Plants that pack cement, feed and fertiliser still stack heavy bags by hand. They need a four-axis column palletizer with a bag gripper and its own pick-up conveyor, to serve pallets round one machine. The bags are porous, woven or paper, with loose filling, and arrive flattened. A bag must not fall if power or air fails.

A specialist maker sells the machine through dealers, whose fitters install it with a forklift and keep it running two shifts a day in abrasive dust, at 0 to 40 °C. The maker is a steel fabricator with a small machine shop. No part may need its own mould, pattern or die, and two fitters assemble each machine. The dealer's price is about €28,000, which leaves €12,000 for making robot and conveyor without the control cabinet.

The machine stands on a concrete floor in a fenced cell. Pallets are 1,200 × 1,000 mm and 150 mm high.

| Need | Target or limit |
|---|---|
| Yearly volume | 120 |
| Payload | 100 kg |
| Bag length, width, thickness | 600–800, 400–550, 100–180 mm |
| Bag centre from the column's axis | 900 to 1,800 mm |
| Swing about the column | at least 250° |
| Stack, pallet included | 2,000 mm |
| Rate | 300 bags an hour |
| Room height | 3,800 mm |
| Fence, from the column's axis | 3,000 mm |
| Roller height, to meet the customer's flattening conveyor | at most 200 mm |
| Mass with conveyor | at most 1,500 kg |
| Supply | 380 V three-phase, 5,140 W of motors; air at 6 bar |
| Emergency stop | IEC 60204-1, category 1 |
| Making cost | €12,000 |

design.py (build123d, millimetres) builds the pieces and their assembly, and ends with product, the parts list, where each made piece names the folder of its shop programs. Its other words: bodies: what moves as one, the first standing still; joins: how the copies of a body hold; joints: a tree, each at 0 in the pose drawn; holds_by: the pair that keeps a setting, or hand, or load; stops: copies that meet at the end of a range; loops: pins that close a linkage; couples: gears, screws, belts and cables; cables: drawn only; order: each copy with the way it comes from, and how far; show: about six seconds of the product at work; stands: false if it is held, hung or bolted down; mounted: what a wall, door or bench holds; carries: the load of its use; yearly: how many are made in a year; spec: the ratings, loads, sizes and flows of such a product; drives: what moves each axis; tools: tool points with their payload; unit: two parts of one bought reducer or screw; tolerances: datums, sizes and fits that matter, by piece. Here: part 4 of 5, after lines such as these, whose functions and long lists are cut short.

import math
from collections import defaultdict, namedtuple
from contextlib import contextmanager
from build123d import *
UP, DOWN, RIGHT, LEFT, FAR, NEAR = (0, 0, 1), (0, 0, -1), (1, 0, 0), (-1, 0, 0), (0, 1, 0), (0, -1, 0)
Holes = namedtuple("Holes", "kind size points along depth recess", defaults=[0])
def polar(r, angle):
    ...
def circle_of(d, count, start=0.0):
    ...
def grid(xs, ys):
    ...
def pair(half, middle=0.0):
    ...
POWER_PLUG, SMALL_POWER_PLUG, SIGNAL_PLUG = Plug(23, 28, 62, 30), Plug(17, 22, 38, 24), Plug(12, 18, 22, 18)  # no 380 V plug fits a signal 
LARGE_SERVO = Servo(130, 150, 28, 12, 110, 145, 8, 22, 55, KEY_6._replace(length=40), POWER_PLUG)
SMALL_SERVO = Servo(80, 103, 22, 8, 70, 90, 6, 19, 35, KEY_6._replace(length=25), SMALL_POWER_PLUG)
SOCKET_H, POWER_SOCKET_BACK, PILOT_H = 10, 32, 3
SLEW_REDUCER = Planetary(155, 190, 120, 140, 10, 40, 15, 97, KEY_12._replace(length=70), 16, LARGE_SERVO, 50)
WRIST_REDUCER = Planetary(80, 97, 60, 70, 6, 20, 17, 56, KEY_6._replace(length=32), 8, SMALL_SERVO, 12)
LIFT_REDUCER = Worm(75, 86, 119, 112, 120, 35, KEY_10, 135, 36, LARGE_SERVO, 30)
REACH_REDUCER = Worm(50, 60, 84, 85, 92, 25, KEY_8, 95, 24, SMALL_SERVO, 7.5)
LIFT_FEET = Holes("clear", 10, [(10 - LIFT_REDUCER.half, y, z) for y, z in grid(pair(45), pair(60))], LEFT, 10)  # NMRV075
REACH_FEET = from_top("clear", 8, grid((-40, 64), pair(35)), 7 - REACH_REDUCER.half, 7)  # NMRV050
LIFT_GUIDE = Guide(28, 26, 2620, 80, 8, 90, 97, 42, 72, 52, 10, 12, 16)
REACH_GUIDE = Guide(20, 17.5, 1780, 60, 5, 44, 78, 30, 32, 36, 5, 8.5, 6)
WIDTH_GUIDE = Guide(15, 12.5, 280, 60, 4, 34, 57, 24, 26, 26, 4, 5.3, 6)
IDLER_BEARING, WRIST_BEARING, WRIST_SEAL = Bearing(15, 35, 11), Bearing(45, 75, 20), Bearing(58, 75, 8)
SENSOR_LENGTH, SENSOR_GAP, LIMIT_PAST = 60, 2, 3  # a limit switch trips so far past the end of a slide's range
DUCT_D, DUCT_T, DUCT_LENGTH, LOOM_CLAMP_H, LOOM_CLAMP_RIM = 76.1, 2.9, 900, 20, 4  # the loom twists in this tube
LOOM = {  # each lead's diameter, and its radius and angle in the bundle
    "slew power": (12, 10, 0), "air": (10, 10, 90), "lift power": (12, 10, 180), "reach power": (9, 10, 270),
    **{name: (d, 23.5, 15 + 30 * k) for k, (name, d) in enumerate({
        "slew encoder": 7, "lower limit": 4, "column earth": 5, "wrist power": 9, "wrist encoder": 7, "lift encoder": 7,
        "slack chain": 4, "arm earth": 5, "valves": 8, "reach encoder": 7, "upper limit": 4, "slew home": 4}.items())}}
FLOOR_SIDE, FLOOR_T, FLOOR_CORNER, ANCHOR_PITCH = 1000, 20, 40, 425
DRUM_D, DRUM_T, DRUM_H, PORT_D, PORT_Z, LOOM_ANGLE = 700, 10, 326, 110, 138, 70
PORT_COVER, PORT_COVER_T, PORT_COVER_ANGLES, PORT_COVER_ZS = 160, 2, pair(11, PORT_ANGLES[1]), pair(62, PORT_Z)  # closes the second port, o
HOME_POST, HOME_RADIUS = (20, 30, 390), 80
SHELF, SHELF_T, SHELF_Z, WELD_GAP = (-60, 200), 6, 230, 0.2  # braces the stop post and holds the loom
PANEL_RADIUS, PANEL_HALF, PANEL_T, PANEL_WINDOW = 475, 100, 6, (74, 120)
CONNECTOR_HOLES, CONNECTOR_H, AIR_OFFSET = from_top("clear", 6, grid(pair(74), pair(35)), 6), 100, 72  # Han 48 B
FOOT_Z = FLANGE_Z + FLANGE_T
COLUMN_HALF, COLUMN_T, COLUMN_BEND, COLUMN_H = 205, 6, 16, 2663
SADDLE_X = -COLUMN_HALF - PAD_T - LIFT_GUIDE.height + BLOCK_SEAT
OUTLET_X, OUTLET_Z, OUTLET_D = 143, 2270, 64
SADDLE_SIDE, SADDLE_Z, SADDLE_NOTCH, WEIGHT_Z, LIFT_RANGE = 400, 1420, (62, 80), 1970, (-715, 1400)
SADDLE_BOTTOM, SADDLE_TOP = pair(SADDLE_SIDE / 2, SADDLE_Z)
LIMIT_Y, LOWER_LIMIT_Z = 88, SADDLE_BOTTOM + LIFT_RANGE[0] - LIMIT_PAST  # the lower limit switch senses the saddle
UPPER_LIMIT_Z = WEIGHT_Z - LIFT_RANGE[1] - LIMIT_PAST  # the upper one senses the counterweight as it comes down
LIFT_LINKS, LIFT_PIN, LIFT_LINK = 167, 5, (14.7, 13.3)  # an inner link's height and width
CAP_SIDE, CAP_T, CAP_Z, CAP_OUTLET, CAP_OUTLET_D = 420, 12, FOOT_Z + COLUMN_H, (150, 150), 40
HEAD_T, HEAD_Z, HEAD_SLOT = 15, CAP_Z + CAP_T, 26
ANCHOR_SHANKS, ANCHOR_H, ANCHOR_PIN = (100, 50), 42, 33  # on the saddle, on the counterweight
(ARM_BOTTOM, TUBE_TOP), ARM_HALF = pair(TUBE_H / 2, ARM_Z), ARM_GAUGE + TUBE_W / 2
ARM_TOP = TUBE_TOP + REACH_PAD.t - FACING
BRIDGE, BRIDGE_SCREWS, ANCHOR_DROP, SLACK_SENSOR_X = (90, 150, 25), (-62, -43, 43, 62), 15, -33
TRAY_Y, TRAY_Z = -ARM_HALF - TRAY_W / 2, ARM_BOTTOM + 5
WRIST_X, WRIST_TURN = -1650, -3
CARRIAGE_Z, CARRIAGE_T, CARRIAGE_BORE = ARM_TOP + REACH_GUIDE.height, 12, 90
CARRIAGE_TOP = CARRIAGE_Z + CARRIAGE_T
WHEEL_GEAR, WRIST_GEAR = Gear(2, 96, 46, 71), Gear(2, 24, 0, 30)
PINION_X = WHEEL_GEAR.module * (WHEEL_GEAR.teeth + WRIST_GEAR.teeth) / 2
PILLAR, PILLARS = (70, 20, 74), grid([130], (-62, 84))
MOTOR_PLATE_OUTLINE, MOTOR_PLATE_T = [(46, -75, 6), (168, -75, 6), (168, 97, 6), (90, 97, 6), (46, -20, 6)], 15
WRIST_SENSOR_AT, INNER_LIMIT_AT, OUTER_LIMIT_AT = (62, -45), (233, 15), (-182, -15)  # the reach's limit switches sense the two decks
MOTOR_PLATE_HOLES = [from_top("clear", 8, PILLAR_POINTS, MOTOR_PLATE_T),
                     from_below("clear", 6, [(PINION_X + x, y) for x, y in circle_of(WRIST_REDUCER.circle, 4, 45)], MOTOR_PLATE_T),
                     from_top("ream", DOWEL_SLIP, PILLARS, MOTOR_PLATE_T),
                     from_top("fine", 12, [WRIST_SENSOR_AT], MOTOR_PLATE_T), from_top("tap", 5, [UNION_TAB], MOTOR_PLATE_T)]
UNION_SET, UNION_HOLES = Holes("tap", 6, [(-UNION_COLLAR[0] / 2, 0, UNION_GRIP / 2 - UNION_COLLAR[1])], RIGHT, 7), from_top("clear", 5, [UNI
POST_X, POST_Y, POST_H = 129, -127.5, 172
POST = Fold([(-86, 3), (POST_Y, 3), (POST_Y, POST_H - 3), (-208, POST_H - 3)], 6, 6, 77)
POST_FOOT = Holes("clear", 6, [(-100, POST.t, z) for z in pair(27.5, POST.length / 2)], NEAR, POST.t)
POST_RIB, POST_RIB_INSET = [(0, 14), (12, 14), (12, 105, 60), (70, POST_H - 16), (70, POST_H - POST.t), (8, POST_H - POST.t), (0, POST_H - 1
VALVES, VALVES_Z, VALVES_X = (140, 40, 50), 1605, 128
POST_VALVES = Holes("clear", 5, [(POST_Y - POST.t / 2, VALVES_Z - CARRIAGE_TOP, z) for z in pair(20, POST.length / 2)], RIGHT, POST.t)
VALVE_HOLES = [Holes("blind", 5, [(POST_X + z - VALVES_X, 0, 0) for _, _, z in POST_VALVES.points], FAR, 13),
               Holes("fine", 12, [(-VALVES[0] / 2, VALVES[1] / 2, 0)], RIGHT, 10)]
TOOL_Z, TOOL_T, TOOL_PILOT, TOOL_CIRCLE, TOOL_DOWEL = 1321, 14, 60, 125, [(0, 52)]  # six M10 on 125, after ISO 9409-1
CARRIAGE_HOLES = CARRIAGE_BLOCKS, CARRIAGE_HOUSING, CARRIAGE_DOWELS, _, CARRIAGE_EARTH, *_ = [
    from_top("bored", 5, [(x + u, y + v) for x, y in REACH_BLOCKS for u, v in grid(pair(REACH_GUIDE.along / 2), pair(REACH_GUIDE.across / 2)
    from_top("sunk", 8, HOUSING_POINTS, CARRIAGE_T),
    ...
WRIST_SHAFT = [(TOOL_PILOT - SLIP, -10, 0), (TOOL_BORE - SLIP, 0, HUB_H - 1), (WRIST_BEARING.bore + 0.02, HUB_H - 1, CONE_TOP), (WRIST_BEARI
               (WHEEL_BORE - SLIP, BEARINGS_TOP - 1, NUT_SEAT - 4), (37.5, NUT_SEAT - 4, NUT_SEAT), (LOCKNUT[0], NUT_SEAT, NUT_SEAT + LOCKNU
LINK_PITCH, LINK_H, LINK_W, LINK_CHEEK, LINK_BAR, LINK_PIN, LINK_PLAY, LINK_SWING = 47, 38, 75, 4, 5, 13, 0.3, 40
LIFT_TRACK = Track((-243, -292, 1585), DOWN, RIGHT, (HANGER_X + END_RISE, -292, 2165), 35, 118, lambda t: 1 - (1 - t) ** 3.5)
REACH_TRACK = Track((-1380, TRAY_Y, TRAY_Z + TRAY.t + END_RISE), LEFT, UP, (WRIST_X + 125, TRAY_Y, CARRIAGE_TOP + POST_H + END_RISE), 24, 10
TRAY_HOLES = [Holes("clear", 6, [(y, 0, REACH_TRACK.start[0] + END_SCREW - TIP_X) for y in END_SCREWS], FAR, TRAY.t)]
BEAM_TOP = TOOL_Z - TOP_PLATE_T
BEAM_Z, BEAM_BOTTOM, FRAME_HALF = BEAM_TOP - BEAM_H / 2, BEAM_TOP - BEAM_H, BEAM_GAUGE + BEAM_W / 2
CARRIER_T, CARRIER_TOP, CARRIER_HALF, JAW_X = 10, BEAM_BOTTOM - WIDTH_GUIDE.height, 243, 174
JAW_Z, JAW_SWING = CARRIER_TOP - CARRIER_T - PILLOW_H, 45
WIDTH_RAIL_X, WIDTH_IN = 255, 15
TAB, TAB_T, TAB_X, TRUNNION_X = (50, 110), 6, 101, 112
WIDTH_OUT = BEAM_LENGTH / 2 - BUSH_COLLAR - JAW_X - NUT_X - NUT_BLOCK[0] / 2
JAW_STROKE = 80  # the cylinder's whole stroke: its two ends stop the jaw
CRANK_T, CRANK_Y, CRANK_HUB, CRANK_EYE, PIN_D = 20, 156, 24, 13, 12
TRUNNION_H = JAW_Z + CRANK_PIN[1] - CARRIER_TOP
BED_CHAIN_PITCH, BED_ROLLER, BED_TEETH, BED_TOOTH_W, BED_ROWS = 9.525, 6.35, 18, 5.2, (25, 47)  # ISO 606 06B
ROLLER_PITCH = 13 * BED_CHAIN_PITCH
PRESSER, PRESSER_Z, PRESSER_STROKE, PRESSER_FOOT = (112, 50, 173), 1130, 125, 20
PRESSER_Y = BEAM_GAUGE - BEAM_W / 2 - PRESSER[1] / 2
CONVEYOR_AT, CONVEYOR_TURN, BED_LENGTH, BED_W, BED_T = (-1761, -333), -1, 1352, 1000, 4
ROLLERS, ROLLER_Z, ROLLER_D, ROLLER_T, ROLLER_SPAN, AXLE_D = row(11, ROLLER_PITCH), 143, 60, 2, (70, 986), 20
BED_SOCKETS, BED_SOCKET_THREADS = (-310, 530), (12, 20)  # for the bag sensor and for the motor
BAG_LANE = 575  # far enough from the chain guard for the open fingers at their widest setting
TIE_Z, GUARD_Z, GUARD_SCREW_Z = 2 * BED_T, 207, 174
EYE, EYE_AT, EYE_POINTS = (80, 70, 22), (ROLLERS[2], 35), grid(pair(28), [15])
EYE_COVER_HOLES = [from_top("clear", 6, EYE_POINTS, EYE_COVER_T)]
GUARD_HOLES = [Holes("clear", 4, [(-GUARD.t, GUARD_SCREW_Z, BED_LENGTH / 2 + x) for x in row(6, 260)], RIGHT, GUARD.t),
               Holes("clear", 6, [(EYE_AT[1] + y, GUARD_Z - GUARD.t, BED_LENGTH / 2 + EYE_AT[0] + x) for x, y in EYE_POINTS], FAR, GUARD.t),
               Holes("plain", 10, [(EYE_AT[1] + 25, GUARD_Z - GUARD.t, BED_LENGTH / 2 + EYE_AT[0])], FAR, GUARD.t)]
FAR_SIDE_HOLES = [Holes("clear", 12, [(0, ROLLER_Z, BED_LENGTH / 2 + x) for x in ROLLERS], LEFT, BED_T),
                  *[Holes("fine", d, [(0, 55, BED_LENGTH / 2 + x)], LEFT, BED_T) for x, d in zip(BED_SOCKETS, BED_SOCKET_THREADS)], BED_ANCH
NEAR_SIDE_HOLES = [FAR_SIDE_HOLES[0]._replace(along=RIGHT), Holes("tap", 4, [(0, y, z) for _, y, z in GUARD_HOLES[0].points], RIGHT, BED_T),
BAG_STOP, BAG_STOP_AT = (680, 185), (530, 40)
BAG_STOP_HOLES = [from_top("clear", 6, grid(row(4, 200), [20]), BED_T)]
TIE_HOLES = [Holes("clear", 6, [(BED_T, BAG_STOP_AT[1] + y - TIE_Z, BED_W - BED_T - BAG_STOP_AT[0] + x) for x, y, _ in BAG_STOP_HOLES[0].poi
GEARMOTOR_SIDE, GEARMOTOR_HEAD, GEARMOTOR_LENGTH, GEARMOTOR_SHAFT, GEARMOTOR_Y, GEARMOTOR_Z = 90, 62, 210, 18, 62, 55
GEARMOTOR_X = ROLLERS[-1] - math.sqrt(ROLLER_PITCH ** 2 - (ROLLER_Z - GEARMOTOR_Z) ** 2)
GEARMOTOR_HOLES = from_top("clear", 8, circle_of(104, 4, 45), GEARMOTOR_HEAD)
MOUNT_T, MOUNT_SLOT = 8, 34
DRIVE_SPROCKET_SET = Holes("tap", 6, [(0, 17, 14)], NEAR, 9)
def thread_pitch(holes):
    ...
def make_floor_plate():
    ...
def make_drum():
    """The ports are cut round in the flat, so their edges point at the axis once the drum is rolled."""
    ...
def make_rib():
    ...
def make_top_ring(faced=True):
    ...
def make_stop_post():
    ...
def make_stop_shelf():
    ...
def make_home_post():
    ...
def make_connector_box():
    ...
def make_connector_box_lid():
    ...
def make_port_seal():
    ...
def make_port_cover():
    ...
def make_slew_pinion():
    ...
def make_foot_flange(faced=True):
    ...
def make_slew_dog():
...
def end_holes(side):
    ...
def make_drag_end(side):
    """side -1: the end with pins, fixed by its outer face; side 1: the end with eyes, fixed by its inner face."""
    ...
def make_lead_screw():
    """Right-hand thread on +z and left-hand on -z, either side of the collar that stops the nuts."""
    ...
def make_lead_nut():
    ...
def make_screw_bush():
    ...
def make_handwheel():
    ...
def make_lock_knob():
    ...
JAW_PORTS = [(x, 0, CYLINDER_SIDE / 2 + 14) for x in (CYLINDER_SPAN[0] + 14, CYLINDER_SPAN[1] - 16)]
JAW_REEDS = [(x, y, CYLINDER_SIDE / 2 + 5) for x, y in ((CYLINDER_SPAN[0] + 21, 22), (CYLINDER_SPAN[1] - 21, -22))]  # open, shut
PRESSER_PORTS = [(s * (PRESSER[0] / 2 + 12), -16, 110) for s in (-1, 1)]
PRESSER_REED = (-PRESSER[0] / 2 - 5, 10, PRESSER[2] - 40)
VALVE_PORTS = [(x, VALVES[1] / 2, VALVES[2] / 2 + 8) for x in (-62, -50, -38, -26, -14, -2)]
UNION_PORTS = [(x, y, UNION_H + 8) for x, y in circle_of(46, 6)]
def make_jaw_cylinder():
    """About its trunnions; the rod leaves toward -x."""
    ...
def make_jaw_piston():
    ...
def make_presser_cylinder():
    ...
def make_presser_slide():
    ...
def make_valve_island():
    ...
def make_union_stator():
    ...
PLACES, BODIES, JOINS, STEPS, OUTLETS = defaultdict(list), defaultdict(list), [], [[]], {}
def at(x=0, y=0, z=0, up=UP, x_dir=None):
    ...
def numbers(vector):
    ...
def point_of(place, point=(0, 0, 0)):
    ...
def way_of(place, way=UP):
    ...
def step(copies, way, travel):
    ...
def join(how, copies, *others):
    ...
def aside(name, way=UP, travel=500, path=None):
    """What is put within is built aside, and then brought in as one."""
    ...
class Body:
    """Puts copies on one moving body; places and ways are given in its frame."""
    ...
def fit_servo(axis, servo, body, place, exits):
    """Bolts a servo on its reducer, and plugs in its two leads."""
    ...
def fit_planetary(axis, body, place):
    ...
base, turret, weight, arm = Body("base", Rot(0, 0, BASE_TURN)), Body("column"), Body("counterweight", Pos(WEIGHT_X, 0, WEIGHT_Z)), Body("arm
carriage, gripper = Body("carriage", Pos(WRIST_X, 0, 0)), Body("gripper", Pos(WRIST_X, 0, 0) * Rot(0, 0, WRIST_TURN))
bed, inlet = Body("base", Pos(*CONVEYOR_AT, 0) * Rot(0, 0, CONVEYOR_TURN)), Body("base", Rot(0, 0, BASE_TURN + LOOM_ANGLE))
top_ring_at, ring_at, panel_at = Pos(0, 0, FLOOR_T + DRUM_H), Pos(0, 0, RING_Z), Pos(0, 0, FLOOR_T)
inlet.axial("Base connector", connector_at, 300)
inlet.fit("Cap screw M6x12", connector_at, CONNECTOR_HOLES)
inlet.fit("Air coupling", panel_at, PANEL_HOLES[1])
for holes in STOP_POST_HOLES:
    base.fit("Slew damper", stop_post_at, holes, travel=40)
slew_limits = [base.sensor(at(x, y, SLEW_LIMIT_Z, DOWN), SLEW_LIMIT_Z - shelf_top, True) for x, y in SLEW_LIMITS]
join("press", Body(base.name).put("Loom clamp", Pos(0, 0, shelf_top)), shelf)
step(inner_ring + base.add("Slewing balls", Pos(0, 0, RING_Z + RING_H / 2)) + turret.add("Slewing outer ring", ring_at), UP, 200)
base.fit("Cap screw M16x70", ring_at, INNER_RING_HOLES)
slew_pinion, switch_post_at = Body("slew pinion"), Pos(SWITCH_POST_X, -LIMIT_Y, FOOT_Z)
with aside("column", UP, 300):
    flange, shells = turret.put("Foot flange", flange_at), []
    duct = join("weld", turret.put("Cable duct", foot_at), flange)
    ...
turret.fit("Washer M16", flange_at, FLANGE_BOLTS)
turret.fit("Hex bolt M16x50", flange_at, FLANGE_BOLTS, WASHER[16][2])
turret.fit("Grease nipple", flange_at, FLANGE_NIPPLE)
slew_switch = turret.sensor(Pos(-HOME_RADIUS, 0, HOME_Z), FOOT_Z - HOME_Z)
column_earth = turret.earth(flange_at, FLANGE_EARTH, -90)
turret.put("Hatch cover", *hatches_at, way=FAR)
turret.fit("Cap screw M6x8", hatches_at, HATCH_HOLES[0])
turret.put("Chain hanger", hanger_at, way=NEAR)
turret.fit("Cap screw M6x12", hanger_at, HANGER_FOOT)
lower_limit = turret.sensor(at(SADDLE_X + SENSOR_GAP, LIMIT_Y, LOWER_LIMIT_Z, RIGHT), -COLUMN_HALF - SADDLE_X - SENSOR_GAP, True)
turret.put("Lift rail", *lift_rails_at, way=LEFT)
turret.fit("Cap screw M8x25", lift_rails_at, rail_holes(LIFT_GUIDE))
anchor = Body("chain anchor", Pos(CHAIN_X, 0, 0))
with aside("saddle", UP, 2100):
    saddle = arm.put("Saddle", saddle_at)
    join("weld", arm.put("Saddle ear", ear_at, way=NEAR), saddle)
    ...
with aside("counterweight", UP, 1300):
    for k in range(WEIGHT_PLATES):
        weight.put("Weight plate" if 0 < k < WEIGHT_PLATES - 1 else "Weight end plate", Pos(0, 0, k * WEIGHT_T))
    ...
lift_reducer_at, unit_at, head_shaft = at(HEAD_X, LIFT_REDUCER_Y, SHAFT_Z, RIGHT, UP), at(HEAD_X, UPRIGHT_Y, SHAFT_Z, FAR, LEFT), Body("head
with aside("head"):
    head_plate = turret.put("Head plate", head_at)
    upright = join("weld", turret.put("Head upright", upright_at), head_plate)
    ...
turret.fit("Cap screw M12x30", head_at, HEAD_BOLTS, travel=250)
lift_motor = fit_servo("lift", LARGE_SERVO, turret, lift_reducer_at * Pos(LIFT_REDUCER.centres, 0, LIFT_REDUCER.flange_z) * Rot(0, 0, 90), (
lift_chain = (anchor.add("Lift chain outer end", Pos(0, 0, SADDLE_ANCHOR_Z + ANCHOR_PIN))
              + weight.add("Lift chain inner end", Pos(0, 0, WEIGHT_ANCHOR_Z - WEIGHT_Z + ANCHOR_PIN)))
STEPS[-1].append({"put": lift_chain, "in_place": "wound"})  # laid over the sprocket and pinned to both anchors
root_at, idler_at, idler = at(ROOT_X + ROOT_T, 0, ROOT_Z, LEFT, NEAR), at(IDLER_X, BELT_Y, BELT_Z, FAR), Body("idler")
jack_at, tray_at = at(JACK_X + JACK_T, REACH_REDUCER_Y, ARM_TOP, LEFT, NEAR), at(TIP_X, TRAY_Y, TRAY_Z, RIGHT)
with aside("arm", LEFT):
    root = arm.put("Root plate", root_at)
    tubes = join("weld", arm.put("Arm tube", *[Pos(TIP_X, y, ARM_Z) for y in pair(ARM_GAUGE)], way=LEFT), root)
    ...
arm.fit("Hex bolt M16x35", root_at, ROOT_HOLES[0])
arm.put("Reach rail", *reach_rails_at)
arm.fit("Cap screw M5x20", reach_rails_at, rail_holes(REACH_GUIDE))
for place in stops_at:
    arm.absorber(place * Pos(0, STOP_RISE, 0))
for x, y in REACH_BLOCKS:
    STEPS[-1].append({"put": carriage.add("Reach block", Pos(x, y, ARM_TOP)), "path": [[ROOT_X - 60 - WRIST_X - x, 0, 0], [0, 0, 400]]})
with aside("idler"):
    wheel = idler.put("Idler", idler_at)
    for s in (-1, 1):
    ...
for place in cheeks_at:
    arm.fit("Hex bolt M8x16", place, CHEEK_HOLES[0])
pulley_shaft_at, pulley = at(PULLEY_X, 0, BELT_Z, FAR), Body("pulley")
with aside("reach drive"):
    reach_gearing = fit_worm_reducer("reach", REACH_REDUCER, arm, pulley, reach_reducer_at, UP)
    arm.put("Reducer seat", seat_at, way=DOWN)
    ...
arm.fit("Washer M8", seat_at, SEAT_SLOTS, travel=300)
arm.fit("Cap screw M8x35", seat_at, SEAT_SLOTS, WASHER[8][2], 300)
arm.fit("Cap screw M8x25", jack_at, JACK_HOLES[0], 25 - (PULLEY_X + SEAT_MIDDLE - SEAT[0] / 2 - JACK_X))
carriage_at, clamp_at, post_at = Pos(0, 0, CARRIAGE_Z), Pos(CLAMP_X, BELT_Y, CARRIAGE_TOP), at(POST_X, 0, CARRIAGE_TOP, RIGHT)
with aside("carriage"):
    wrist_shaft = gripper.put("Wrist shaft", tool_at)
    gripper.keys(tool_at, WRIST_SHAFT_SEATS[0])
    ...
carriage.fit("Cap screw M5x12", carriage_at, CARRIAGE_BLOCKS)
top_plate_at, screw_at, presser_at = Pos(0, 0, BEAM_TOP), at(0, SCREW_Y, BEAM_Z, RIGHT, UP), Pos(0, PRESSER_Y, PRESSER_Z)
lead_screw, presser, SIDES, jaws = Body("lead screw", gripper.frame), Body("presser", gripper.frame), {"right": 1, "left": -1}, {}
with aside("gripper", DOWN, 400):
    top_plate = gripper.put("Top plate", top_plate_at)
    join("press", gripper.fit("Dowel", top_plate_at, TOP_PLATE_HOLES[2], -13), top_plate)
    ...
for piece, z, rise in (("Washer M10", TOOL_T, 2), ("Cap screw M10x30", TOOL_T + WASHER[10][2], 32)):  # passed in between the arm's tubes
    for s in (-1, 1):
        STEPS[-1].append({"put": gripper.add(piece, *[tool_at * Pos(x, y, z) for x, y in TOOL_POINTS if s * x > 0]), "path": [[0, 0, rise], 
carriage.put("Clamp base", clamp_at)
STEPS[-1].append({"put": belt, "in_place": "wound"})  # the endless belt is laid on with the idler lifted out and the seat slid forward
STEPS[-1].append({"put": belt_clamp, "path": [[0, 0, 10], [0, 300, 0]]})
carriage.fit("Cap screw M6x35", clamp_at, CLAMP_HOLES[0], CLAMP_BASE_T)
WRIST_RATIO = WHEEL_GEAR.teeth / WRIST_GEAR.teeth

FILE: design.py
motor_plate_at, valves_at = Pos(0, 0, CARRIAGE_TOP + PILLAR[2]), Pos(VALVES_X, POST_Y + POST.t / 2, VALVES_Z)
wrist_reducer_at, wrist_pinion = motor_plate_at * Pos(PINION_X, 0, MOTOR_PLATE_T), Body("wrist pinion", carriage.frame)
for name, (x, y) in zip(("near pillar", "far pillar"), PILLARS):
    with aside(name):
        pillar = carriage.put("Motor pillar", Pos(x, y, CARRIAGE_TOP))
        for z, out in ((0, DOWN), (PILLAR[2], UP)):
            join("press", carriage.axial("Dowel", at(x, y, CARRIAGE_TOP + z, out) * Pos(0, 0, -14)), pillar)
with aside("wrist drive"):
    carriage.put("Motor plate", motor_plate_at)
    wrist_gearing = fit_planetary("wrist", carriage, wrist_reducer_at)
    carriage.fit("Cap screw M6x25", motor_plate_at, MOTOR_PLATE_HOLES[1])
    mesh = Rot(0, 0, 180 / WRIST_GEAR.teeth - WRIST_TURN * WRIST_RATIO)
    PLACES["Wrist reducer output"][0] *= mesh
    pinion_at = wrist_reducer_at * mesh * Pos(0, 0, -WRIST_REDUCER.neck - WRIST_PINION[-1][2])
    wrist_gear = wrist_pinion.put("Wrist pinion", pinion_at, way=DOWN)
    wrist_pinion.end_washer(8, pinion_at * at(up=DOWN))
carriage.fit("Cap screw M8x100", motor_plate_at, MOTOR_PLATE_HOLES[0], travel=330)
wrist_motor = fit_servo("wrist", SMALL_SERVO, carriage, wrist_reducer_at * Pos(0, 0, WRIST_REDUCER.length), ((1, 0, -2), (1, 0, -1)))
wrist_switch = carriage.sensor(Pos(*WRIST_SENSOR_AT, CARRIAGE_Z + WHEEL_GEAR.z1 + SENSOR_GAP), CARRIAGE_T + PILLAR[2] + MOTOR_PLATE_T - WHEEL_GEAR.z1 - SENSOR_GAP)
inner_limit, outer_limit = (carriage.sensor(Pos(*point, deck + SENSOR_GAP), CARRIAGE_TOP - deck - SENSOR_GAP) for point, deck in ((INNER_LIMIT_AT, ARM_TOP), (OUTER_LIMIT_AT, TUBE_TOP)))
union_at = motor_plate_at * Pos(0, 0, MOTOR_PLATE_T)
step(gripper.add("Union rotor", union_at) + carriage.add("Union stator", union_at), UP, 150)
gripper.fit("Set screw M6x6", union_at, UNION_SET)
carriage.fit("Cap screw M5x12", union_at, UNION_HOLES)
carriage_earth = carriage.earth(carriage_at, CARRIAGE_EARTH, -90)
with aside("chain post"):
    post = carriage.put("Chain post", post_at)
    join("weld", carriage.put("Post rib", *[at(x + POST.t / 2, POST_Y - POST.t / 2, CARRIAGE_TOP, LEFT, NEAR)
                                            for x in (POST_X + POST_RIB_INSET, POST_X + POST.length - POST_RIB_INSET)], way=NEAR), post)
carriage.fit("Cap screw M6x16", post_at, POST_FOOT, travel=200)
carriage.put("Valve island", valves_at, way=LEFT, travel=250)
carriage.fit("Cap screw M5x16", post_at, POST_VALVES)
carriage.fit("Pressure switch", valves_at * Pos(0, VALVES[1] / 2, 0) * Rot(90, 0, 0) * Pos(0, -VALVES[1] / 2, 0), VALVE_HOLES[1])


def headings(track, shift=0.0):
    """Each link's angle in degrees, with the far end shifted along the track: a straight, the bend, and a run that eases into the far end."""
    goal = Vector(track.finish) - Vector(track.start)
    goal, total = complex(goal.dot(Vector(track.along)) + shift, goal.dot(Vector(track.across))), track.links * LINK_PITCH

    def angles(straight, lean):
        bend_end = straight + track.radius * (math.pi - lean)
        return [max(s - straight, 0) / track.radius if s < bend_end else math.pi - lean + lean * track.ease((s - bend_end) / (total - bend_end))
                for s in (LINK_PITCH * (k + 0.5) for k in range(track.links))]

    miss = lambda straight, lean: sum(LINK_PITCH * complex(math.cos(a), math.sin(a)) for a in angles(straight, lean)) - goal
    straight, lean = (total + goal.real - math.pi * track.radius) / 2, 0.3
    for _ in range(30):
        error = miss(straight, lean)
        u, v = (miss(straight + 0.01, lean) - error) / 0.01, (miss(straight, lean + 1e-5) - error) / 1e-5
        area = (u.conjugate() * v).imag
        straight, lean = straight - (error.conjugate() * v).imag / area, lean - (u.conjugate() * error).imag / area
    return [math.degrees(a) for a in angles(straight, lean)]


def bends(track, shift=0.0):
    angles = headings(track, shift)
    return [b - a for a, b in zip([0, *angles], angles)]


def lay_drag_chain(name, track, far_body):
    pin_axis = numbers(Vector(track.along).cross(Vector(track.across)))
    start, finish = at(*track.start, track.across, track.along), at(*track.finish, track.across, track.along) * Rot(0, 180, 0)
    for body, piece, place, side in ((arm, "Drag chain pin end", start, -1), (far_body, "Drag chain eye end", finish, 1)):
        body.put(piece, place, way=way_of(place, (0, 0, -side)), travel=100)
        body.fit("Cap screw M6x16", place, end_holes(side))
    place, parent, links = start, arm.name, []
    for k, bend in enumerate(bends(track)):
        place *= Rot(0, -bend, 0)
        links.append(Body(f"{name} link {k + 1}", place))
        STEPS[-1].append({"put": links[-1].add("Drag chain link", Pos()), "in_place": "opened"})  # the cheeks spring over the pins
        CHAIN_JOINTS.append({"name": links[-1].name, "type": "hinge", "on": parent, "moves": links[-1].name, "at": numbers(place.position), "axis": pin_axis,
                             "range": numbers(pair(LINK_SWING, -bend) if k else (0, LINK_SWING)), "limp": True})
        place, parent = place * Pos(LINK_PITCH, 0, 0), links[-1].name
    CHAIN_LOOPS.append({"between": [parent, far_body.name], "at": list(track.finish), "axis": pin_axis})
    return links


CHAIN_JOINTS, CHAIN_LOOPS = [], []
lift_links, reach_links = lay_drag_chain("lift", LIFT_TRACK, turret), lay_drag_chain("reach", REACH_TRACK, Body(carriage.name))
arm.fit("Nut M6", tray_at, TRAY_HOLES[0])

# Conveyor: a welded bed, and rollers chained one to the next.
near_side_at, far_side_at = (at(-BED_LENGTH / 2, y, 0, RIGHT) for y in (0, BED_W))
ties_at = [at(-BED_LENGTH / 2, BED_W - BED_T, TIE_Z, NEAR), at(-20, BED_W - BED_T, TIE_Z, NEAR), at(BED_LENGTH / 2, BED_T, TIE_Z, FAR, LEFT)]
gearmotor_at, bag_stop_at = at(GEARMOTOR_X, GEARMOTOR_Y, GEARMOTOR_Z, FAR, LEFT), at(-BED_LENGTH / 2, *BAG_STOP_AT, LEFT, NEAR)
drive_sprocket_at, eye_at = gearmotor_at * Pos(0, 0, BED_ROWS[0] - GEARMOTOR_Y), Pos(*EYE_AT, GUARD_Z)
feed, rollers, roller_heads = Body("feed shaft", bed.frame), [Body(f"roller {k + 1}", bed.frame) for k in range(len(ROLLERS))], []
near_side = bed.put("Near side", near_side_at, way=NEAR)
far_side = bed.put("Far side", far_side_at, way=FAR)
join("weld", bed.put("Bed tie", *ties_at), near_side, far_side)
join("weld", bed.put("Motor mount", gearmotor_at * Pos(0, 0, -MOUNT_T)), near_side)
bed.axial("Bag stop", bag_stop_at)
bed.fit("Cap screw M6x16", bag_stop_at, BAG_STOP_HOLES[0])
bed.fit("Nut M6", ties_at[0], TIE_HOLES[0])
with aside("feed drive", UP, 300):
    feed_motor = step(bed.add("Gearmotor", gearmotor_at) + feed.add("Gearmotor shaft", gearmotor_at), UP, 100)
    drive_sprocket = feed.put("Drive sprocket", drive_sprocket_at, way=NEAR)
    feed.fit("Set screw M6x6", drive_sprocket_at, DRIVE_SPROCKET_SET, -2)
bed.fit("Cap screw M8x70", gearmotor_at, GEARMOTOR_HOLES, travel=250)
for roller, x in zip(rollers, ROLLERS):
    with aside(roller.name, UP, 150):
        tube = roller.put("Roller tube", at(x, ROLLER_SPAN[0], ROLLER_Z, FAR))
        roller_heads += join("weld", roller.put("Roller head", at(x, ROLLER_SPAN[0], ROLLER_Z, FAR), way=NEAR), tube)
        join("weld", roller.put("Roller cup", at(x, ROLLER_SPAN[1], ROLLER_Z, NEAR), way=FAR), tube)
        bed.put("Roller axle", at(x, BED_T, ROLLER_Z, FAR), way=FAR, travel=BED_W + 50)
bed.fit("Hex bolt M12x20", near_side_at, NEAR_SIDE_HOLES[0])
bed.fit("Hex bolt M12x20", far_side_at, FAR_SIDE_HOLES[0])
loops = bed.add("Roller chain", *[at(x + ROLLER_PITCH / 2, BED_ROWS[k % 2], ROLLER_Z, FAR) for k, x in enumerate(ROLLERS[:-1])],
                at((ROLLERS[-1] + GEARMOTOR_X) / 2, BED_ROWS[0], (ROLLER_Z + GEARMOTOR_Z) / 2, FAR, (ROLLERS[-1] - GEARMOTOR_X, 0, ROLLER_Z - GEARMOTOR_Z)))
STEPS[-1].append({"put": loops, "in_place": "wound"})  # laid on and closed by a connecting link
with aside("chain guard", UP, 150):
    bed.put("Chain guard", near_side_at)
    bed.put("Bag sensor", eye_at)
    bed.put("Sensor cover", eye_at * Pos(0, 0, EYE[2]))
    bed.fit("Cap screw M6x40", eye_at, EYE_COVER_HOLES[0], EYE[2])
    bed.fit("Nut M6", near_side_at, GUARD_HOLES[1])
bed.fit("Cap screw M4x8", near_side_at, GUARD_HOLES[0])
bed.fit("Panel socket", far_side_at, FAR_SIDE_HOLES[1])
bed.fit("Motor socket", far_side_at, FAR_SIDE_HOLES[2])

# The pedestal's second port is closed once the leads are in.
base.put("Port seal", panel_at, way=NEAR)
base.put("Port cover", panel_at, way=NEAR)
for angle in PORT_COVER_ANGLES:
    base.put("Cap screw M6x12", *[Rot(0, 0, angle) * at(DRUM_D / 2 + 2 * PORT_COVER_T, 0, FLOOR_T + z, RIGHT) for z in PORT_COVER_ZS],
             way=(*polar(1, angle), 0), travel=120)


# ================================================================ cables and hoses
def rounded(points, radius):
    """Points with directions along a run of straights, each corner taken at that radius or the largest that fits."""
    legs = [b[1] - a[1] for a, b in zip(points, points[1:])]
    through = [(points[0][0], points[0][1], legs[0])]
    for k, ((body, corner), a, b) in enumerate(zip(points[1:], legs, legs[1:])):
        cut = min(radius * math.tan(math.radians(a.get_angle(b)) / 2), a.length * (0.49 if k else 0.95), b.length * (0.49 if k < len(legs) - 2 else 0.95))
        through += [(body, corner - a.normalized() * cut, a), (body, corner + b.normalized() * cut, b)] if cut > 0.5 else [(body, corner, b)]
    return [[body, numbers(p), numbers(way.normalized())] for body, p, way in [*through, (*points[-1], legs[-1])]]


def cable(d, *runs, finish="black rubber"):
    return {"d": d, "finish": finish, "through": [p for run in runs for p in (run if len(run[0]) == 3 else rounded(run, 3.6 * d))]}


def lane(lead):
    return polar(*LOOM[lead][1:])


def loom(lead, *runs):
    """From the base connector through the drum's port and up the slew axis from clamp to clamp, and then along those runs."""
    a, b = lane(lead)
    out, across = (Vector(a, b, 0).dot(way_of(inlet.frame, way)) for way in (RIGHT, FAR))
    start = [(PANEL_RADIUS, across, INLET_Z + out)]
    if lead == "air":
        start = [(PANEL_RADIUS - 14, AIR_OFFSET, INLET_Z), (PANEL_RADIUS - 40, AIR_OFFSET, INLET_Z), (DRUM_D / 2 + 25, across, INLET_Z + out)]
    rise = Body(base.name).p((a, b, INLET_Z + out), (a, b, SHELF_Z + 40)) + turret.p((a, b, FOOT_Z + DUCT_LENGTH - 40), (a, b, LOOM_Z - a))
    return cable(LOOM[lead][0], inlet.p(*start) + rise + runs[0], *runs[1:])


def to_the_foot(lead, z, onward):
    """Over the duct's top, and down behind the counterweight as far as z."""
    a, b = lane(lead)
    return loom(lead, turret.p((FALL_X - a, b, LOOM_Z - a), (FALL_X - a, b, z)) + onward)


def along_links(links, y, way, inward=0):
    return [[link.name, numbers(point_of(link.frame, (LINK_PITCH / 2, 0, inward)) + Vector(0, y, 0)), numbers(way_of(link.frame, way))] for link in links]


def to_the_saddle(lead, y, onward, *runs, inward=0):
    """Up the column's corner, out of its wall and through the hanging drag chain, at y from its middle."""
    (a, b), (x0, y0, z0), (x1, _, z1) = lane(lead), LIFT_TRACK.finish, LIFT_TRACK.start
    x, z = OUTLET_X + b, OUTLET_Z - a
    return loom(lead, turret.p((x, b, LOOM_Z - a), (x, RISER_Y - a, LOOM_Z - a), (x, RISER_Y - a, z), (x, -COLUMN_HALF - 35, z), (x0 - inward, y0 + y, z), (x0 - inward, y0 + y, z0 + 20)),
                along_links(lift_links[::-1], y, LEFT, inward), arm.p((x1 + inward, y0 + y, z1 + 20), (x1 + inward, y0 + y, z1 + 80)) + onward, *runs)


def along_the_tray(y):
    (x1, y1, z1), (x, _, z) = LIFT_TRACK.start, REACH_TRACK.start
    return arm.p((x1 - 85, y1 + y + 20, z1 + 80), (x1 - 130, TRAY_Y + y, z), (x + 20, TRAY_Y + y, z))


def up_the_loop(y, onward):
    x, _, z = REACH_TRACK.finish
    return along_links(reach_links, y, RIGHT), carriage.p((x - WRIST_X + 20, TRAY_Y + y, z), (240, TRAY_Y + y, z)) + onward


def to_the_arm(lead, y, onward):
    return to_the_saddle(lead, y, along_the_tray(y)[:2] + onward + OUTLETS[lead])


def to_the_carriage(lead, y, onward):
    return to_the_saddle(lead, y, along_the_tray(y), *up_the_loop(y, onward))


def to_the_shelf(switch, across):
    """From the base connector under the loom and round the stop post to a limit switch of the slew."""
    x, y, _ = switch[1]
    return cable(4, inlet.p((PANEL_RADIUS, across, INLET_Z - 40), (130, across, INLET_Z - 40)) + Body(base.name).p((80, y, INLET_Z - 40), (x, y, INLET_Z - 40)) + [switch])


def floor_run(start, d, *points):
    """From the base connector or the air coupling over the floor, toward the cabinet."""
    x, y, z = start
    return cable(d, rounded(inlet.p(start, (x + 60, y, z), (x + 100, y - 40 * (y < AIR_OFFSET), d / 2)) + Body(base.name).p(*[(*p, d / 2) for p in points]), 110))


def to_the_head(lead, beside):
    (a, b), turn_at, x, y = lane(lead), OUTLETS[lead][0][1] + Vector(0, 15, 0), CAP_OUTLET[0] + beside, CAP_OUTLET[1]
    return loom(lead, turret.p((x, b, LOOM_Z - a), (x, y, LOOM_Z - a), (x, y, HEAD_Z + 60), (turn_at.X, turn_at.Y, HEAD_Z + 60), tuple(turn_at)) + OUTLETS[lead][1:])


def to_the_island(start, port, z):
    """On at the height z, and down into a port or an input of the valve island."""
    return carriage.p((*start[:2], z), (*port[:2], z), port)


def from_the_union(place, onward):
    """Down the hollow wrist shaft, with which it turns."""
    return gripper.p((*place, TOOL_Z + WRIST_SHAFT[-1][2]), (*place, HOSE_Z)) + onward


def over_the_beam(side, place, port, z):
    """Two runs: out between the beams, and down into a jaw cylinder. The free bow between them turns over as the jaws are set wider."""
    s = SIDES[side]
    x, y = s * (JAW_X + TRUNNION_X + port[0]), CRANK_Y + s * port[1]
    bow_x, bow_y = x + s * BOW_X, BOW_Y + place[1]
    return (from_the_union(place, gripper.p((s * 150, place[1], HOSE_Z), (s * 195, bow_y, z), (bow_x, bow_y, z), (bow_x, bow_y + BOW_LEG, z))),
            Body(f"{side} cylinder", gripper.frame).p((x, y - BOW_LEG, z), (x, y, z), (x, y, CARRIER_TOP + TRUNNION_H + port[2])))


INLET_Z, LOOM_Z, FALL_X, RISER_Y = FLOOR_T + PORT_Z, FOOT_Z + DUCT_LENGTH + 70, 100, -155
HOSE_Z, VALVES_END, LEADS_Z, HOSES_Z = BEAM_TOP - 18, VALVES_X + VALVES[0] / 2, VALVES_Z + 45, VALVES_Z + 80
HOSE_LANES, REED_LANES = circle_of(17, 6), circle_of(5.4, 5)
BOW_X, BOW_Y, BOW_LEG = WIDTH_OUT / 2, 30, 25  # the slack of the jaws' hoses and reed leads for the whole width setting
union_ports = [tuple(point_of(union_at, port)) for port in [*sorted(UNION_PORTS, key=sum), (0, 0, UNION_PORTS[0][2])]]
pressure_socket = tuple(point_of(valves_at, (-VALVES[0] / 2 - 48, VALVES[1] / 2, 0)))
valve_ports = [tuple(point_of(valves_at, port)) for port in VALVE_PORTS]
valve_inputs = [tuple(point_of(valves_at, (x, 30, VALVES[2] / 2))) for x in (14, 26, 38, 50)]
reach_loop = lambda y: arm.p((-470, TRAY_Y + y, TRAY_Z + 45), (-530, -150 + y, 1500), (-468, -110 + y, 1600))
hood = lambda y: (PANEL_RADIUS + CONNECTOR_H, y, 125)

# Supply rails, all from the control cabinet, which is left out:
#   380 V three-phase, through a 16 A breaker and a contactor to four servo amplifiers and the conveyor's 0.63 A motor switch;
#   24 V DC in two branches: fused at 4 A for four brakes (2.6 A), and at 1 A for three valves (0.3 A) and the switches (0.3 A);
#   air at 0.6 MPa, through a shut-off valve and a filter-regulator.
# Earth: the pedestal through the connector's housing; column, arm and carriage by 6 mm2 leads (d 5) and lugs; each motor by its own core.
# The leads are tied into bundles and to the combs of the drag chains' end links; combs and ties are left out
# The loom is of torsion-rated cable (180 degrees a metre); it takes the slew's 145 degrees over the 1.1 m between its two clamps.
# Slew servo 6 A, 18 A peak, and lift servo 7.5 A, 22 A peak, with their brakes: amplifiers 1 and 2 and their brake relays,
#   4 x 2.5 + 2 x 0.75 mm2 (d 12), encoder leads (d 7).
# Reach and wrist servos 3 A, 9 A peak, with their brakes: amplifiers 3 and 4 and their brake relays,
#   4 x 0.75 + 2 x 0.5 mm2 (d 9), encoder leads (d 7), in the drag chains.
# Slew home switch, two limit switches each for slew and lift, and the slack-chain switch: PLC inputs, a lead each (d 4).
# Two reach limit switches, wrist home, the pressure switch, and five reed switches by way of the union's slip ring (d 6): inputs of the
#   valve island, whose multi-core lead (d 8) and air hose (d 10) run in both drag chains. The lift waits until both jaws report shut.
# Conveyor motor 0.5 A (d 7) and bag sensor (d 4): an M23 and an M12 socket in the bed's far side.
# The cabinet's two-channel stop circuit (IEC 60204-1, category 1) ramps all four servos down, then takes their torque off, opens the
#   contactor and lets all four brakes fall in. A limit switch, a slack chain or low air stops the robot likewise. In a power cut the
#   brakes alone stop the rated load from full speed: the slew in 27 degrees, the reach in 0.13 m and the wrist in 26 degrees.
CABLES = [
    to_the_foot("slew power", 1100, OUTLETS["slew power"]),
    to_the_foot("slew encoder", 1100, OUTLETS["slew encoder"]),
    to_the_foot("column earth", FOOT_Z + 30, turret.p((10, 62, FOOT_Z + 30)) + column_earth),
    to_the_foot("slew home", FOOT_Z + 35, turret.p((0, -70, FOOT_Z + 35), (-HOME_RADIUS, 0, FOOT_Z + 35)) + [slew_switch]),
    to_the_foot("lower limit", LOWER_LIMIT_Z, turret.p((0, 60, LOWER_LIMIT_Z), (-150, LIMIT_Y, LOWER_LIMIT_Z)) + [lower_limit]),
    to_the_foot("upper limit", UPPER_LIMIT_Z, turret.p((140, -LIMIT_Y / 2, UPPER_LIMIT_Z), (140, -LIMIT_Y, UPPER_LIMIT_Z)) + [upper_limit]),
    *[to_the_shelf(switch, across) for switch, across in zip(slew_limits, (6, -6))],
    to_the_head("lift power", -6),
    to_the_head("lift encoder", 8),
    to_the_arm("reach power", -24.4, reach_loop(-22)),
    to_the_arm("reach encoder", -16.2, reach_loop(-10)),
    to_the_carriage("wrist power", 16.5, carriage.p((240, -70, 1675)) + OUTLETS["wrist power"]),
    to_the_carriage("wrist encoder", 25, carriage.p((240, -56, 1705)) + OUTLETS["wrist encoder"]),
    to_the_carriage("valves", -3, carriage.p((240, -113, VALVES_Z - 12), (VALVES_END, -113, VALVES_Z - 12))),

    to_the_carriage("air", 6.5, carriage.p((240, -98, VALVES_Z + 8), (VALVES_END, -98, VALVES_Z + 8))),
    to_the_saddle("slack chain", -10, arm.p((SADDLE_X + SLACK_SENSOR_X, -200, SADDLE_TOP + 85), (SADDLE_X + SLACK_SENSOR_X, 0, SADDLE_TOP + 85)) + [slack_switch], inward=5),
    to_the_saddle("arm earth", -10, arm_earth),
    cable(5, arm_earth[::-1] + along_the_tray(-10), *up_the_loop(-10, carriage.p((232, -135, CARRIAGE_TOP + 40)) + carriage_earth)),
    cable(4, [inner_limit] + carriage.p((*INNER_LIMIT_AT, VALVES_Z - 14), (INNER_LIMIT_AT[0] - 13, -92, VALVES_Z - 14), (VALVES_END, -92, VALVES_Z - 14))),
    cable(4, [outer_limit] + carriage.p((*OUTER_LIMIT_AT, CARRIAGE_TOP + 32), (-85, -70, CARRIAGE_TOP + 80)) + to_the_island((-50, -80), valve_inputs[2], LEADS_Z + 5)),
    cable(4, [wrist_switch] + to_the_island(WRIST_SENSOR_AT, valve_inputs[3], LEADS_Z)),
    cable(4, carriage.p(pressure_socket, (-15, *pressure_socket[1:])) + to_the_island((-15, valve_inputs[1][1]), valve_inputs[1], LEADS_Z)),
    *[cable(6, carriage.p(start) + to_the_island(start, port, HOSES_Z)) for start, port in zip(union_ports, [*valve_ports, valve_inputs[0]])],
    *[cable(6, *over_the_beam(side, HOSE_LANES[k], port, 1328)) for k, (side, port) in zip((1, 5, 2, 4), grid(SIDES, JAW_PORTS))],
    *[cable(6, from_the_union(HOSE_LANES[k], gripper.p((1.4 * port[0], 0, HOSE_Z), (1.4 * port[0], PRESSER_Y + port[1], PRESSER_Z + port[2]),
                                                       tuple(point_of(presser_at, port))))) for k, port in zip((3, 0), PRESSER_PORTS)],
    *[cable(3, *over_the_beam(side, REED_LANES[k], reed, 1318)) for k, (side, reed) in zip((1, 0, 2, 3), grid(SIDES, JAW_REEDS))],
    cable(3, from_the_union(REED_LANES[4], gripper.p((-80, -2, HOSE_Z), (-80, PRESSER_Y + PRESSER_REED[1], PRESSER_Z + PRESSER_REED[2]),
                                                     tuple(point_of(presser_at, PRESSER_REED))))),
    cable(7, bed.p((GEARMOTOR_X, GEARMOTOR_Y + GEARMOTOR_LENGTH, GEARMOTOR_Z), (GEARMOTOR_X, 320, GEARMOTOR_Z), (GEARMOTOR_X, 400, 4),
                   (BED_SOCKETS[1], 860, 4), (BED_SOCKETS[1], 940, 55), (BED_SOCKETS[1], BED_W - 10, 55))),
    cable(4, bed.p((EYE_AT[0], EYE_AT[1] + 25, GUARD_Z), (EYE_AT[0], EYE_AT[1] + 25, 186), (BED_SOCKETS[0], 82, 186), (BED_SOCKETS[0], 82, 3),
                   (BED_SOCKETS[0], 860, 3), (BED_SOCKETS[0], 940, 55), (BED_SOCKETS[0], BED_W - 10, 55))),
    floor_run(hood(20), 18, (560, 620), (885, 523)),
    floor_run((PANEL_RADIUS + 26, AIR_OFFSET, FLOOR_T + PORT_Z), 10, (230, 720), (600, 560), (760, 470), (860, 380)),
    floor_run(hood(-5), 12, (580, 530), (560, 100), (540, -170), (640, -170), (600, 150), (720, 330), (590, 500)),
    floor_run(hood(-25), 12, (620, 500), (660, 200), (660, 50), (560, 50), (560, 260), (640, 400)),
]


# The sensor stops the rollers as the bag's front reaches it, which leaves the middle of an 800 bag here; the bag stop catches an overrun.
PICK = point_of(bed.frame, (ROLLER_PITCH / 2, BAG_LANE, 0))
PICK_SLEW = math.degrees(math.atan2(-PICK.Y, -PICK.X))
CYCLE = [(1.1, dict(slew=PICK_SLEW, lift=-480, reach=math.hypot(PICK.X, PICK.Y) + WRIST_X, wrist=90 + CONVEYOR_TURN - WRIST_TURN - PICK_SLEW, feed=-540)),
         (0.55, dict(lift=LIFT_RANGE[0])), (0.4, dict(jaws=JAW_SWING, presser=70)), (1.3, dict(lift=-300)),
         (2.3, dict(slew=80, lift=400, reach=-420, wrist=0)), (0.4, dict(jaws=0, presser=0)), (1.6, dict(slew=0, lift=0, reach=0))]


def show():
    steps, pose = [], dict.fromkeys(("slew", "lift", "reach", "wrist", "feed", "jaws", "presser"), 0)
    for seconds, goal in CYCLE:
        start = dict(pose)
        count = max(math.ceil(abs(goal.get(axis, pose[axis]) - pose[axis]) / (1.5 * LINK_PITCH)) for axis in ("lift", "reach")) or 1
        for k in range(1, count + 1):
            share = (k / count + (1 - math.cos(math.pi * k / count)) / 2) / 2
            pose.update({axis: start[axis] + share * (value - start[axis]) for axis, value in goal.items()})
            move = {axis: pose[axis] for axis in goal if axis != "jaws"} | {f"{side} jaw": pose["jaws"] for side in SIDES if "jaws" in goal}
            for axis, track, closing in (("lift", LIFT_TRACK, (1, 18, 35)), ("reach", REACH_TRACK, (14, 18, 24))):
                if axis in goal:
                    move |= {f"{axis} link {n}": b - a for n, (a, b) in enumerate(zip(bends(track), bends(track, pose[axis])), 1) if n not in closing}
            steps.append({"move": {name: round(value, 2) for name, value in move.items()}, "seconds": round(seconds / count, 3), "steady": count > 1})
    return steps


# ================================================================ parts list, joints and drives
STEEL, SHAFT_STEEL, GEAR_STEEL, ALUMINIUM = "mild steel S235", "steel C45", "alloy steel 42CrMo4", "aluminium 6061-T6"
PALE, BLACK, RED, ORANGE = "#d4d4ca paint", "#161815 paint", "#9c1a1c paint", "#e07a22 paint"
SILVER, ZINC, BLACKENED, STAINLESS = "aluminium", "zinc steel", "blackened steel", "stainless steel 304"
SLEWING_RING = "four-point ball slewing bearing 676 x 80 with seals, internal gear module 5, 86 hardened teeth"
SLEW_GEARBOX, WRIST_GEARBOX = "planetary reducer size 155, 50:1, 650 N m, output 40 x 97 in taper rollers for 12 kN", "planetary reducer size 80, 12:1, 110 N m"
LIFT_GEARBOX, REACH_GEARBOX = "worm reducer NMRV075, 30:1, hollow shaft 35", "worm reducer NMRV050, 7.5:1, hollow shaft 25"
SLEW_MOTOR = "servo motor 130, 380 V 1500 W, 6 N m at 2500 rpm, spring-applied brake 8 N m, multi-turn absolute encoder"
LIFT_MOTOR = "servo motor 130, 380 V 2000 W, 7.7 N m at 2500 rpm, spring-applied brake 12 N m, multi-turn absolute encoder"
SMALL_MOTOR = "servo motor 80, 380 V 750 W, 2.4 N m at 3000 rpm, spring-applied brake 3.2 N m, multi-turn absolute encoder"
JAW_CYLINDER = "compact air cylinder 63 x 80 with trunnions, clevis, throttled pilot check valves and two reed switches"
LIFT_CHAIN, UNION = f"duplex roller chain ISO 606 10B-2, {LIFT_LINKS} links, 44.5 kN", "rotary union with six air passages, 1 MPa, and slip ring, 8 x 2 A"
PRESSER_CYLINDER = "guided air cylinder 32 x 125 with throttles and reed switch"
LEAD_SCREW, GEARMOTOR = "lead screw Tr16 x 4, right and left hand, with two nuts", "gear motor 380 V 140 W, 15:1, 11 N m at 90 rpm"
SCREWS = {"Cap screw": "ISO4762", "Hex bolt": "ISO4017", "Sunk screw": "ISO10642", "Button screw": "ISO7380", "Set screw": "ISO4026"}


def made(folder, material, finish, threads=None):
    return {"folder": folder, "material": material, "finish": finish} | ({"threads": threads} if threads else {})


def bought(name, finish=None, grams=None, threads=(), material="steel"):
    return {"bought": name} | ({"finish": finish, "material": material, "grams": grams, "threads": list(threads)} if finish else {})


def thread(male, d, pitch, z0, z1):
    return {"male": male, "d": d, "pitch": pitch, "from": [0, 0, z0], "to": [0, 0, z1]}


def tapped(*sets):
    return [{"male": False, "d": h.size, "pitch": thread_pitch(h), "from": list(p), "to": numbers(Vector(p) + Vector(h.along) * h.depth)}
            for h in sets if h.kind in ("tap", "fine", "blind") for p in h.points]


def socket_thread(servo, k):
    plug, foot = servo_sockets(servo)[k]
    return [tapped(Holes("fine", plug.thread, [foot], NEAR, SOCKET_H))[0] | {"male": True}]


def planetary_threads(unit):
    return tapped(output_holes(unit), adapter_holes(unit.servo, unit.length))


def worm_threads(unit):
    return tapped(adapter_holes(unit.servo, unit.flange_z, unit.centres))


def joint(name, kind, on, moves, place, axis=UP, span=None):
    return {"name": name, "type": kind, "on": on, "moves": moves, "at": numbers(point_of(place)), "axis": numbers(way_of(place, axis))} | ({"range": list(span)} if span else {})


def jaw_joints(side, s):
    pivot, trunnion = gripper.frame * Pos(s * JAW_X, 0, JAW_Z), gripper.frame * Pos(s * (JAW_X + TRUNNION_X), CRANK_Y, CARRIER_TOP + TRUNNION_H)
    return [joint(f"{side} width", "slide", gripper.name, f"{side} carrier", gripper.frame * Pos(s * JAW_X, 0, BEAM_BOTTOM), (s, 0, 0), (-WIDTH_IN, WIDTH_OUT)),
            joint(f"{side} jaw", "hinge", f"{side} carrier", f"{side} jaw", pivot, (0, s, 0), (0, JAW_SWING)),
            joint(f"{side} trunnion", "hinge", f"{side} carrier", f"{side} cylinder", trunnion, (0, s, 0)),
            joint(f"{side} stroke", "slide", f"{side} cylinder", f"{side} piston", trunnion, (s, 0, 0), (0, JAW_STROKE))]


def copies(piece, shape):
    return [place * shape for place in PLACES[piece]]


if __name__ == "__main__":
    assembly = Compound(children=[
        *copies("Floor plate", make_floor_plate()),  # Floor plate
        *copies("Drum", make_drum()),  # Drum
        *copies("Rib", make_rib()),  # Rib
        *copies("Home post", make_home_post()),  # Home post
        *copies("Stop post", make_stop_post()),  # Stop post
        *copies("Stop shelf", make_stop_shelf()),  # Stop shelf
        *copies("Top ring", make_top_ring()),  # Top ring
        *copies("Connector box", make_connector_box()),  # Connector box
        *copies("Connector box lid", make_connector_box_lid()),  # Connector box lid
        *copies("Port seal", make_port_seal()),  # Port seal
        *copies("Port cover", make_port_cover()),  # Port cover
        *copies("Foot flange", make_foot_flange()),  # Foot flange
        *copies("Slew dog", make_slew_dog()),  # Slew dog
        *copies("Switch post", make_switch_post()),  # Switch post
        *copies("Slew drive plate", make_slew_drive_plate()),  # Slew drive plate
        *copies("Near shell", make_near_shell()),  # Near shell
        *copies("Far shell", make_far_shell()),  # Far shell
        *copies("Guide bar", make_guide_bar()),  # Guide bar
        *copies("Corner brace", make_corner_brace()),  # Corner brace
        *copies("Rail pad", make_rail_pad()),  # Rail pad
        *copies("Lifting lug", make_lifting_lug()),  # Lifting lug
        *copies("Cable duct", make_cable_duct()),  # Cable duct
        *copies("Column cap", make_column_cap()),  # Column cap
        *copies("Slew pinion", make_slew_pinion()),  # Slew pinion
        *copies("Hatch cover", make_hatch_cover()),  # Hatch cover
        *copies("Chain hanger", make_chain_hanger()),  # Chain hanger
        *copies("Saddle", make_saddle()),  # Saddle
        *copies("Saddle ear", make_saddle_ear()),  # Saddle ear
        *copies("Stop bar", make_stop_bar()),  # Stop bar
        *copies("Anchor bridge", make_anchor_bridge()),  # Anchor bridge
        *copies("Weight end plate", make_weight_end_plate()),  # Weight end plate
        *copies("Weight plate", make_weight_plate()),  # Weight plate
        *copies("Guide shoe", make_guide_shoe()),  # Guide shoe
        *copies("Head plate", make_head_plate()),  # Head plate
        *copies("Head upright", make_head_upright()),  # Head upright
        *copies("Head gusset", make_head_gusset()),  # Head gusset
        *copies("Head shaft", make_head_shaft()),  # Head shaft
        *copies("Root plate", make_root_plate()),  # Root plate
        *copies("Arm tube", make_arm_tube()),  # Arm tube
        *copies("Arm pad", make_arm_pad()),  # Arm pad
        *copies("Root deck", make_root_deck()),  # Root deck
        *copies("Root sole", make_root_sole()),  # Root sole
        *copies("Tip deck", make_tip_deck()),  # Tip deck
        *copies("Tip plate", make_tip_plate()),  # Tip plate
        *copies("Idler cheek", make_idler_cheek()),  # Idler cheek
        *copies("Stop lug", make_stop_lug()),  # Stop lug
        *copies("Jack lug", make_jack_lug()),  # Jack lug
        *copies("Cable tray", make_cable_tray()),  # Cable tray
        *copies("Idler", make_idler()),  # Idler
        *copies("Idler axle", make_idler_axle()),  # Idler axle
        *copies("Reducer seat", make_reducer_seat()),  # Reducer seat
        *copies("Pulley shaft", make_pulley_shaft()),  # Pulley shaft
        *copies("Wrist housing", make_wrist_housing()),  # Wrist housing
        *copies("Carriage plate", make_carriage_plate()),  # Carriage plate
        *copies("Clamp base", make_clamp_base()),  # Clamp base
        *copies("Belt clamp", make_belt_clamp()),  # Belt clamp
        *copies("Top plate", make_top_plate()),  # Top plate
        *copies("Gripper beam", make_gripper_beam()),  # Gripper beam
        *copies("Nut block", make_nut_block()),  # Nut block
        *copies("Jaw carrier", make_jaw_carrier()),  # Jaw carrier
        *copies("Trunnion cheek", make_trunnion_cheek()),  # Trunnion cheek
        *copies("Jaw shaft", make_jaw_shaft()),  # Jaw shaft
        *copies("Jaw crank", make_jaw_crank()),  # Jaw crank
        *copies("Jaw lever", make_jaw_lever()),  # Jaw lever
        *copies("Finger bar", make_finger_bar()),  # Finger bar
        *copies("Finger", make_finger()),  # Finger
        *copies("Lock tab", make_lock_tab()),  # Lock tab
        *copies("End plate", make_end_plate()),  # End plate
        *copies("Presser pan", make_presser_pan()),  # Presser pan
        *copies("Presser pad", make_presser_pad()),  # Presser pad
        *copies("Wrist shaft", make_wrist_shaft()),  # Wrist shaft
        *copies("Tool flange", make_tool_flange()),  # Tool flange
        *copies("Wrist wheel", make_wrist_wheel()),  # Wrist wheel
        *copies("Motor pillar", make_motor_pillar()),  # Motor pillar
        *copies("Motor plate", make_motor_plate()),  # Motor plate
        *copies("Wrist pinion", make_wrist_pinion()),  # Wrist pinion
        *copies("Chain post", make_chain_post()),  # Chain post
        *copies("Post rib", make_post_rib()),  # Post rib
        *copies("Near side", make_near_side()),  # Near side
        *copies("Far side", make_far_side()),  # Far side
        *copies("Bed tie", make_bed_tie()),  # Bed tie
        *copies("Motor mount", make_motor_mount()),  # Motor mount
        *copies("Roller tube", make_roller_tube()),  # Roller tube
        *copies("Roller axle", make_roller_axle()),  # Roller axle
        *copies("Chain guard", make_chain_guard()),  # Chain guard
        *copies("Sensor cover", make_sensor_cover()),  # Sensor cover
        *copies("Bag stop", make_bag_stop()),  # Bag stop
        *copies("Slewing inner ring", make_slewing_inner_ring()),  # Slewing inner ring
        *copies("Slewing balls", make_slewing_balls()),  # Slewing balls
        *copies("Slewing outer ring", make_slewing_outer_ring()),  # Slewing outer ring
        *copies("Slew reducer case", make_planetary_case(SLEW_REDUCER)),  # Slew reducer case
        *copies("Slew reducer output", make_planetary_output(SLEW_REDUCER)),  # Slew reducer output
        *copies("Slew reducer sun", make_planetary_sun(SLEW_REDUCER)),  # Slew reducer sun
        *copies("Slew servo stator", make_servo_stator(LARGE_SERVO)),  # Slew servo stator
        *copies("Slew servo rotor", make_servo_rotor(LARGE_SERVO)),  # Slew servo rotor
        *copies("Slew servo encoder", make_servo_encoder(LARGE_SERVO)),  # Slew servo encoder
        *copies("Lift reducer case", make_worm_case(LIFT_REDUCER, LIFT_FEET)),  # Lift reducer case
        *copies("Lift reducer wheel", make_worm_wheel(LIFT_REDUCER)),  # Lift reducer wheel
        *copies("Lift reducer worm", make_worm(LIFT_REDUCER)),  # Lift reducer worm
        *copies("Lift servo stator", make_servo_stator(LARGE_SERVO)),  # Lift servo stator
        *copies("Lift servo rotor", make_servo_rotor(LARGE_SERVO)),  # Lift servo rotor
        *copies("Lift servo encoder", make_servo_encoder(LARGE_SERVO)),  # Lift servo encoder
        *copies("Reach reducer case", make_worm_case(REACH_REDUCER, REACH_FEET)),  # Reach reducer case
        *copies("Reach reducer wheel", make_worm_wheel(REACH_REDUCER)),  # Reach reducer wheel
        *copies("Reach reducer worm", make_worm(REACH_REDUCER)),  # Reach reducer worm
        *copies("Wrist reducer case", make_planetary_case(WRIST_REDUCER)),  # Wrist reducer case
        *copies("Wrist reducer output", make_planetary_output(WRIST_REDUCER)),  # Wrist reducer output
        *copies("Wrist reducer sun", make_planetary_sun(WRIST_REDUCER)),  # Wrist reducer sun
        *copies("Small servo stator", make_servo_stator(SMALL_SERVO)),  # Small servo stator
        *copies("Small servo rotor", make_servo_rotor(SMALL_SERVO)),  # Small servo rotor
        *copies("Small servo encoder", make_servo_encoder(SMALL_SERVO)),  # Small servo encoder
        *copies("Power plug", make_plug(POWER_PLUG)),  # Power plug
        *copies("Small power plug", make_plug(SMALL_POWER_PLUG)),  # Small power plug
        *copies("Signal plug", make_plug(SIGNAL_PLUG)),  # Signal plug
        *copies("Lift rail", make_rail(LIFT_GUIDE)),  # Lift rail
        *copies("Lift block", make_rail_block(LIFT_GUIDE)),  # Lift block
        *copies("Reach rail", make_rail(REACH_GUIDE)),  # Reach rail
        *copies("Reach block", make_rail_block(REACH_GUIDE)),  # Reach block
        *copies("Width rail", make_rail(WIDTH_GUIDE)),  # Width rail
        *copies("Width block", make_rail_block(WIDTH_GUIDE)),  # Width block
        *copies("Flange unit", make_flange_unit()),  # Flange unit
        *copies("Flange insert", make_flange_insert()),  # Flange insert
        *copies("Pillow block", make_pillow_block()),  # Pillow block
        *copies("Pillow insert", make_pillow_insert()),  # Pillow insert
        *copies("Idler bearing inner", make_inner_ring(IDLER_BEARING)),  # Idler bearing inner
        *copies("Idler bearing outer", make_outer_ring(IDLER_BEARING)),  # Idler bearing outer
        *copies("Wrist bearing cone", make_taper_cone()),  # Wrist bearing cone
        *copies("Wrist bearing cup", make_taper_cup()),  # Wrist bearing cup
        *copies("Wrist seal", make_shaft_seal()),  # Wrist seal
        *copies("Lift sprocket", make_lift_sprocket()),  # Lift sprocket
        *copies("Saddle anchor", make_chain_anchor(ANCHOR_SHANKS[0])),  # Saddle anchor
        *copies("Weight anchor", make_chain_anchor(ANCHOR_SHANKS[1])),  # Weight anchor
        *copies("Lift chain outer end", make_lift_chain_end()),  # Lift chain outer end
        *copies("Lift chain inner end", make_lift_chain_end()),  # Lift chain inner end
        *copies("Belt pulley", make_belt_pulley()),  # Belt pulley
        *copies("Toothed belt", make_toothed_belt()),  # Toothed belt
        *copies("Lead screw", make_lead_screw()),  # Lead screw
        *copies("Lead nut", make_lead_nut()),  # Lead nut
        *copies("Screw bush", make_screw_bush()),  # Screw bush
        *copies("Handwheel", make_handwheel()),  # Handwheel
        *copies("Lock knob", make_lock_knob()),  # Lock knob
        *copies("T-bolt", make_t_bolt()),  # T-bolt
        *copies("Earth lug", make_earth_lug()),  # Earth lug
        *copies("Drag chain link", make_drag_link()),  # Drag chain link
        *copies("Drag chain pin end", make_drag_end(-1)),  # Drag chain pin end
        *copies("Drag chain eye end", make_drag_end(1)),  # Drag chain eye end
        *copies("Jaw cylinder", make_jaw_cylinder()),  # Jaw cylinder
        *copies("Jaw piston", make_jaw_piston()),  # Jaw piston
        *copies("Presser cylinder", make_presser_cylinder()),  # Presser cylinder
        *copies("Presser slide", make_presser_slide()),  # Presser slide
        *copies("Valve island", make_valve_island()),  # Valve island
        *copies("Union stator", make_union_stator()),  # Union stator
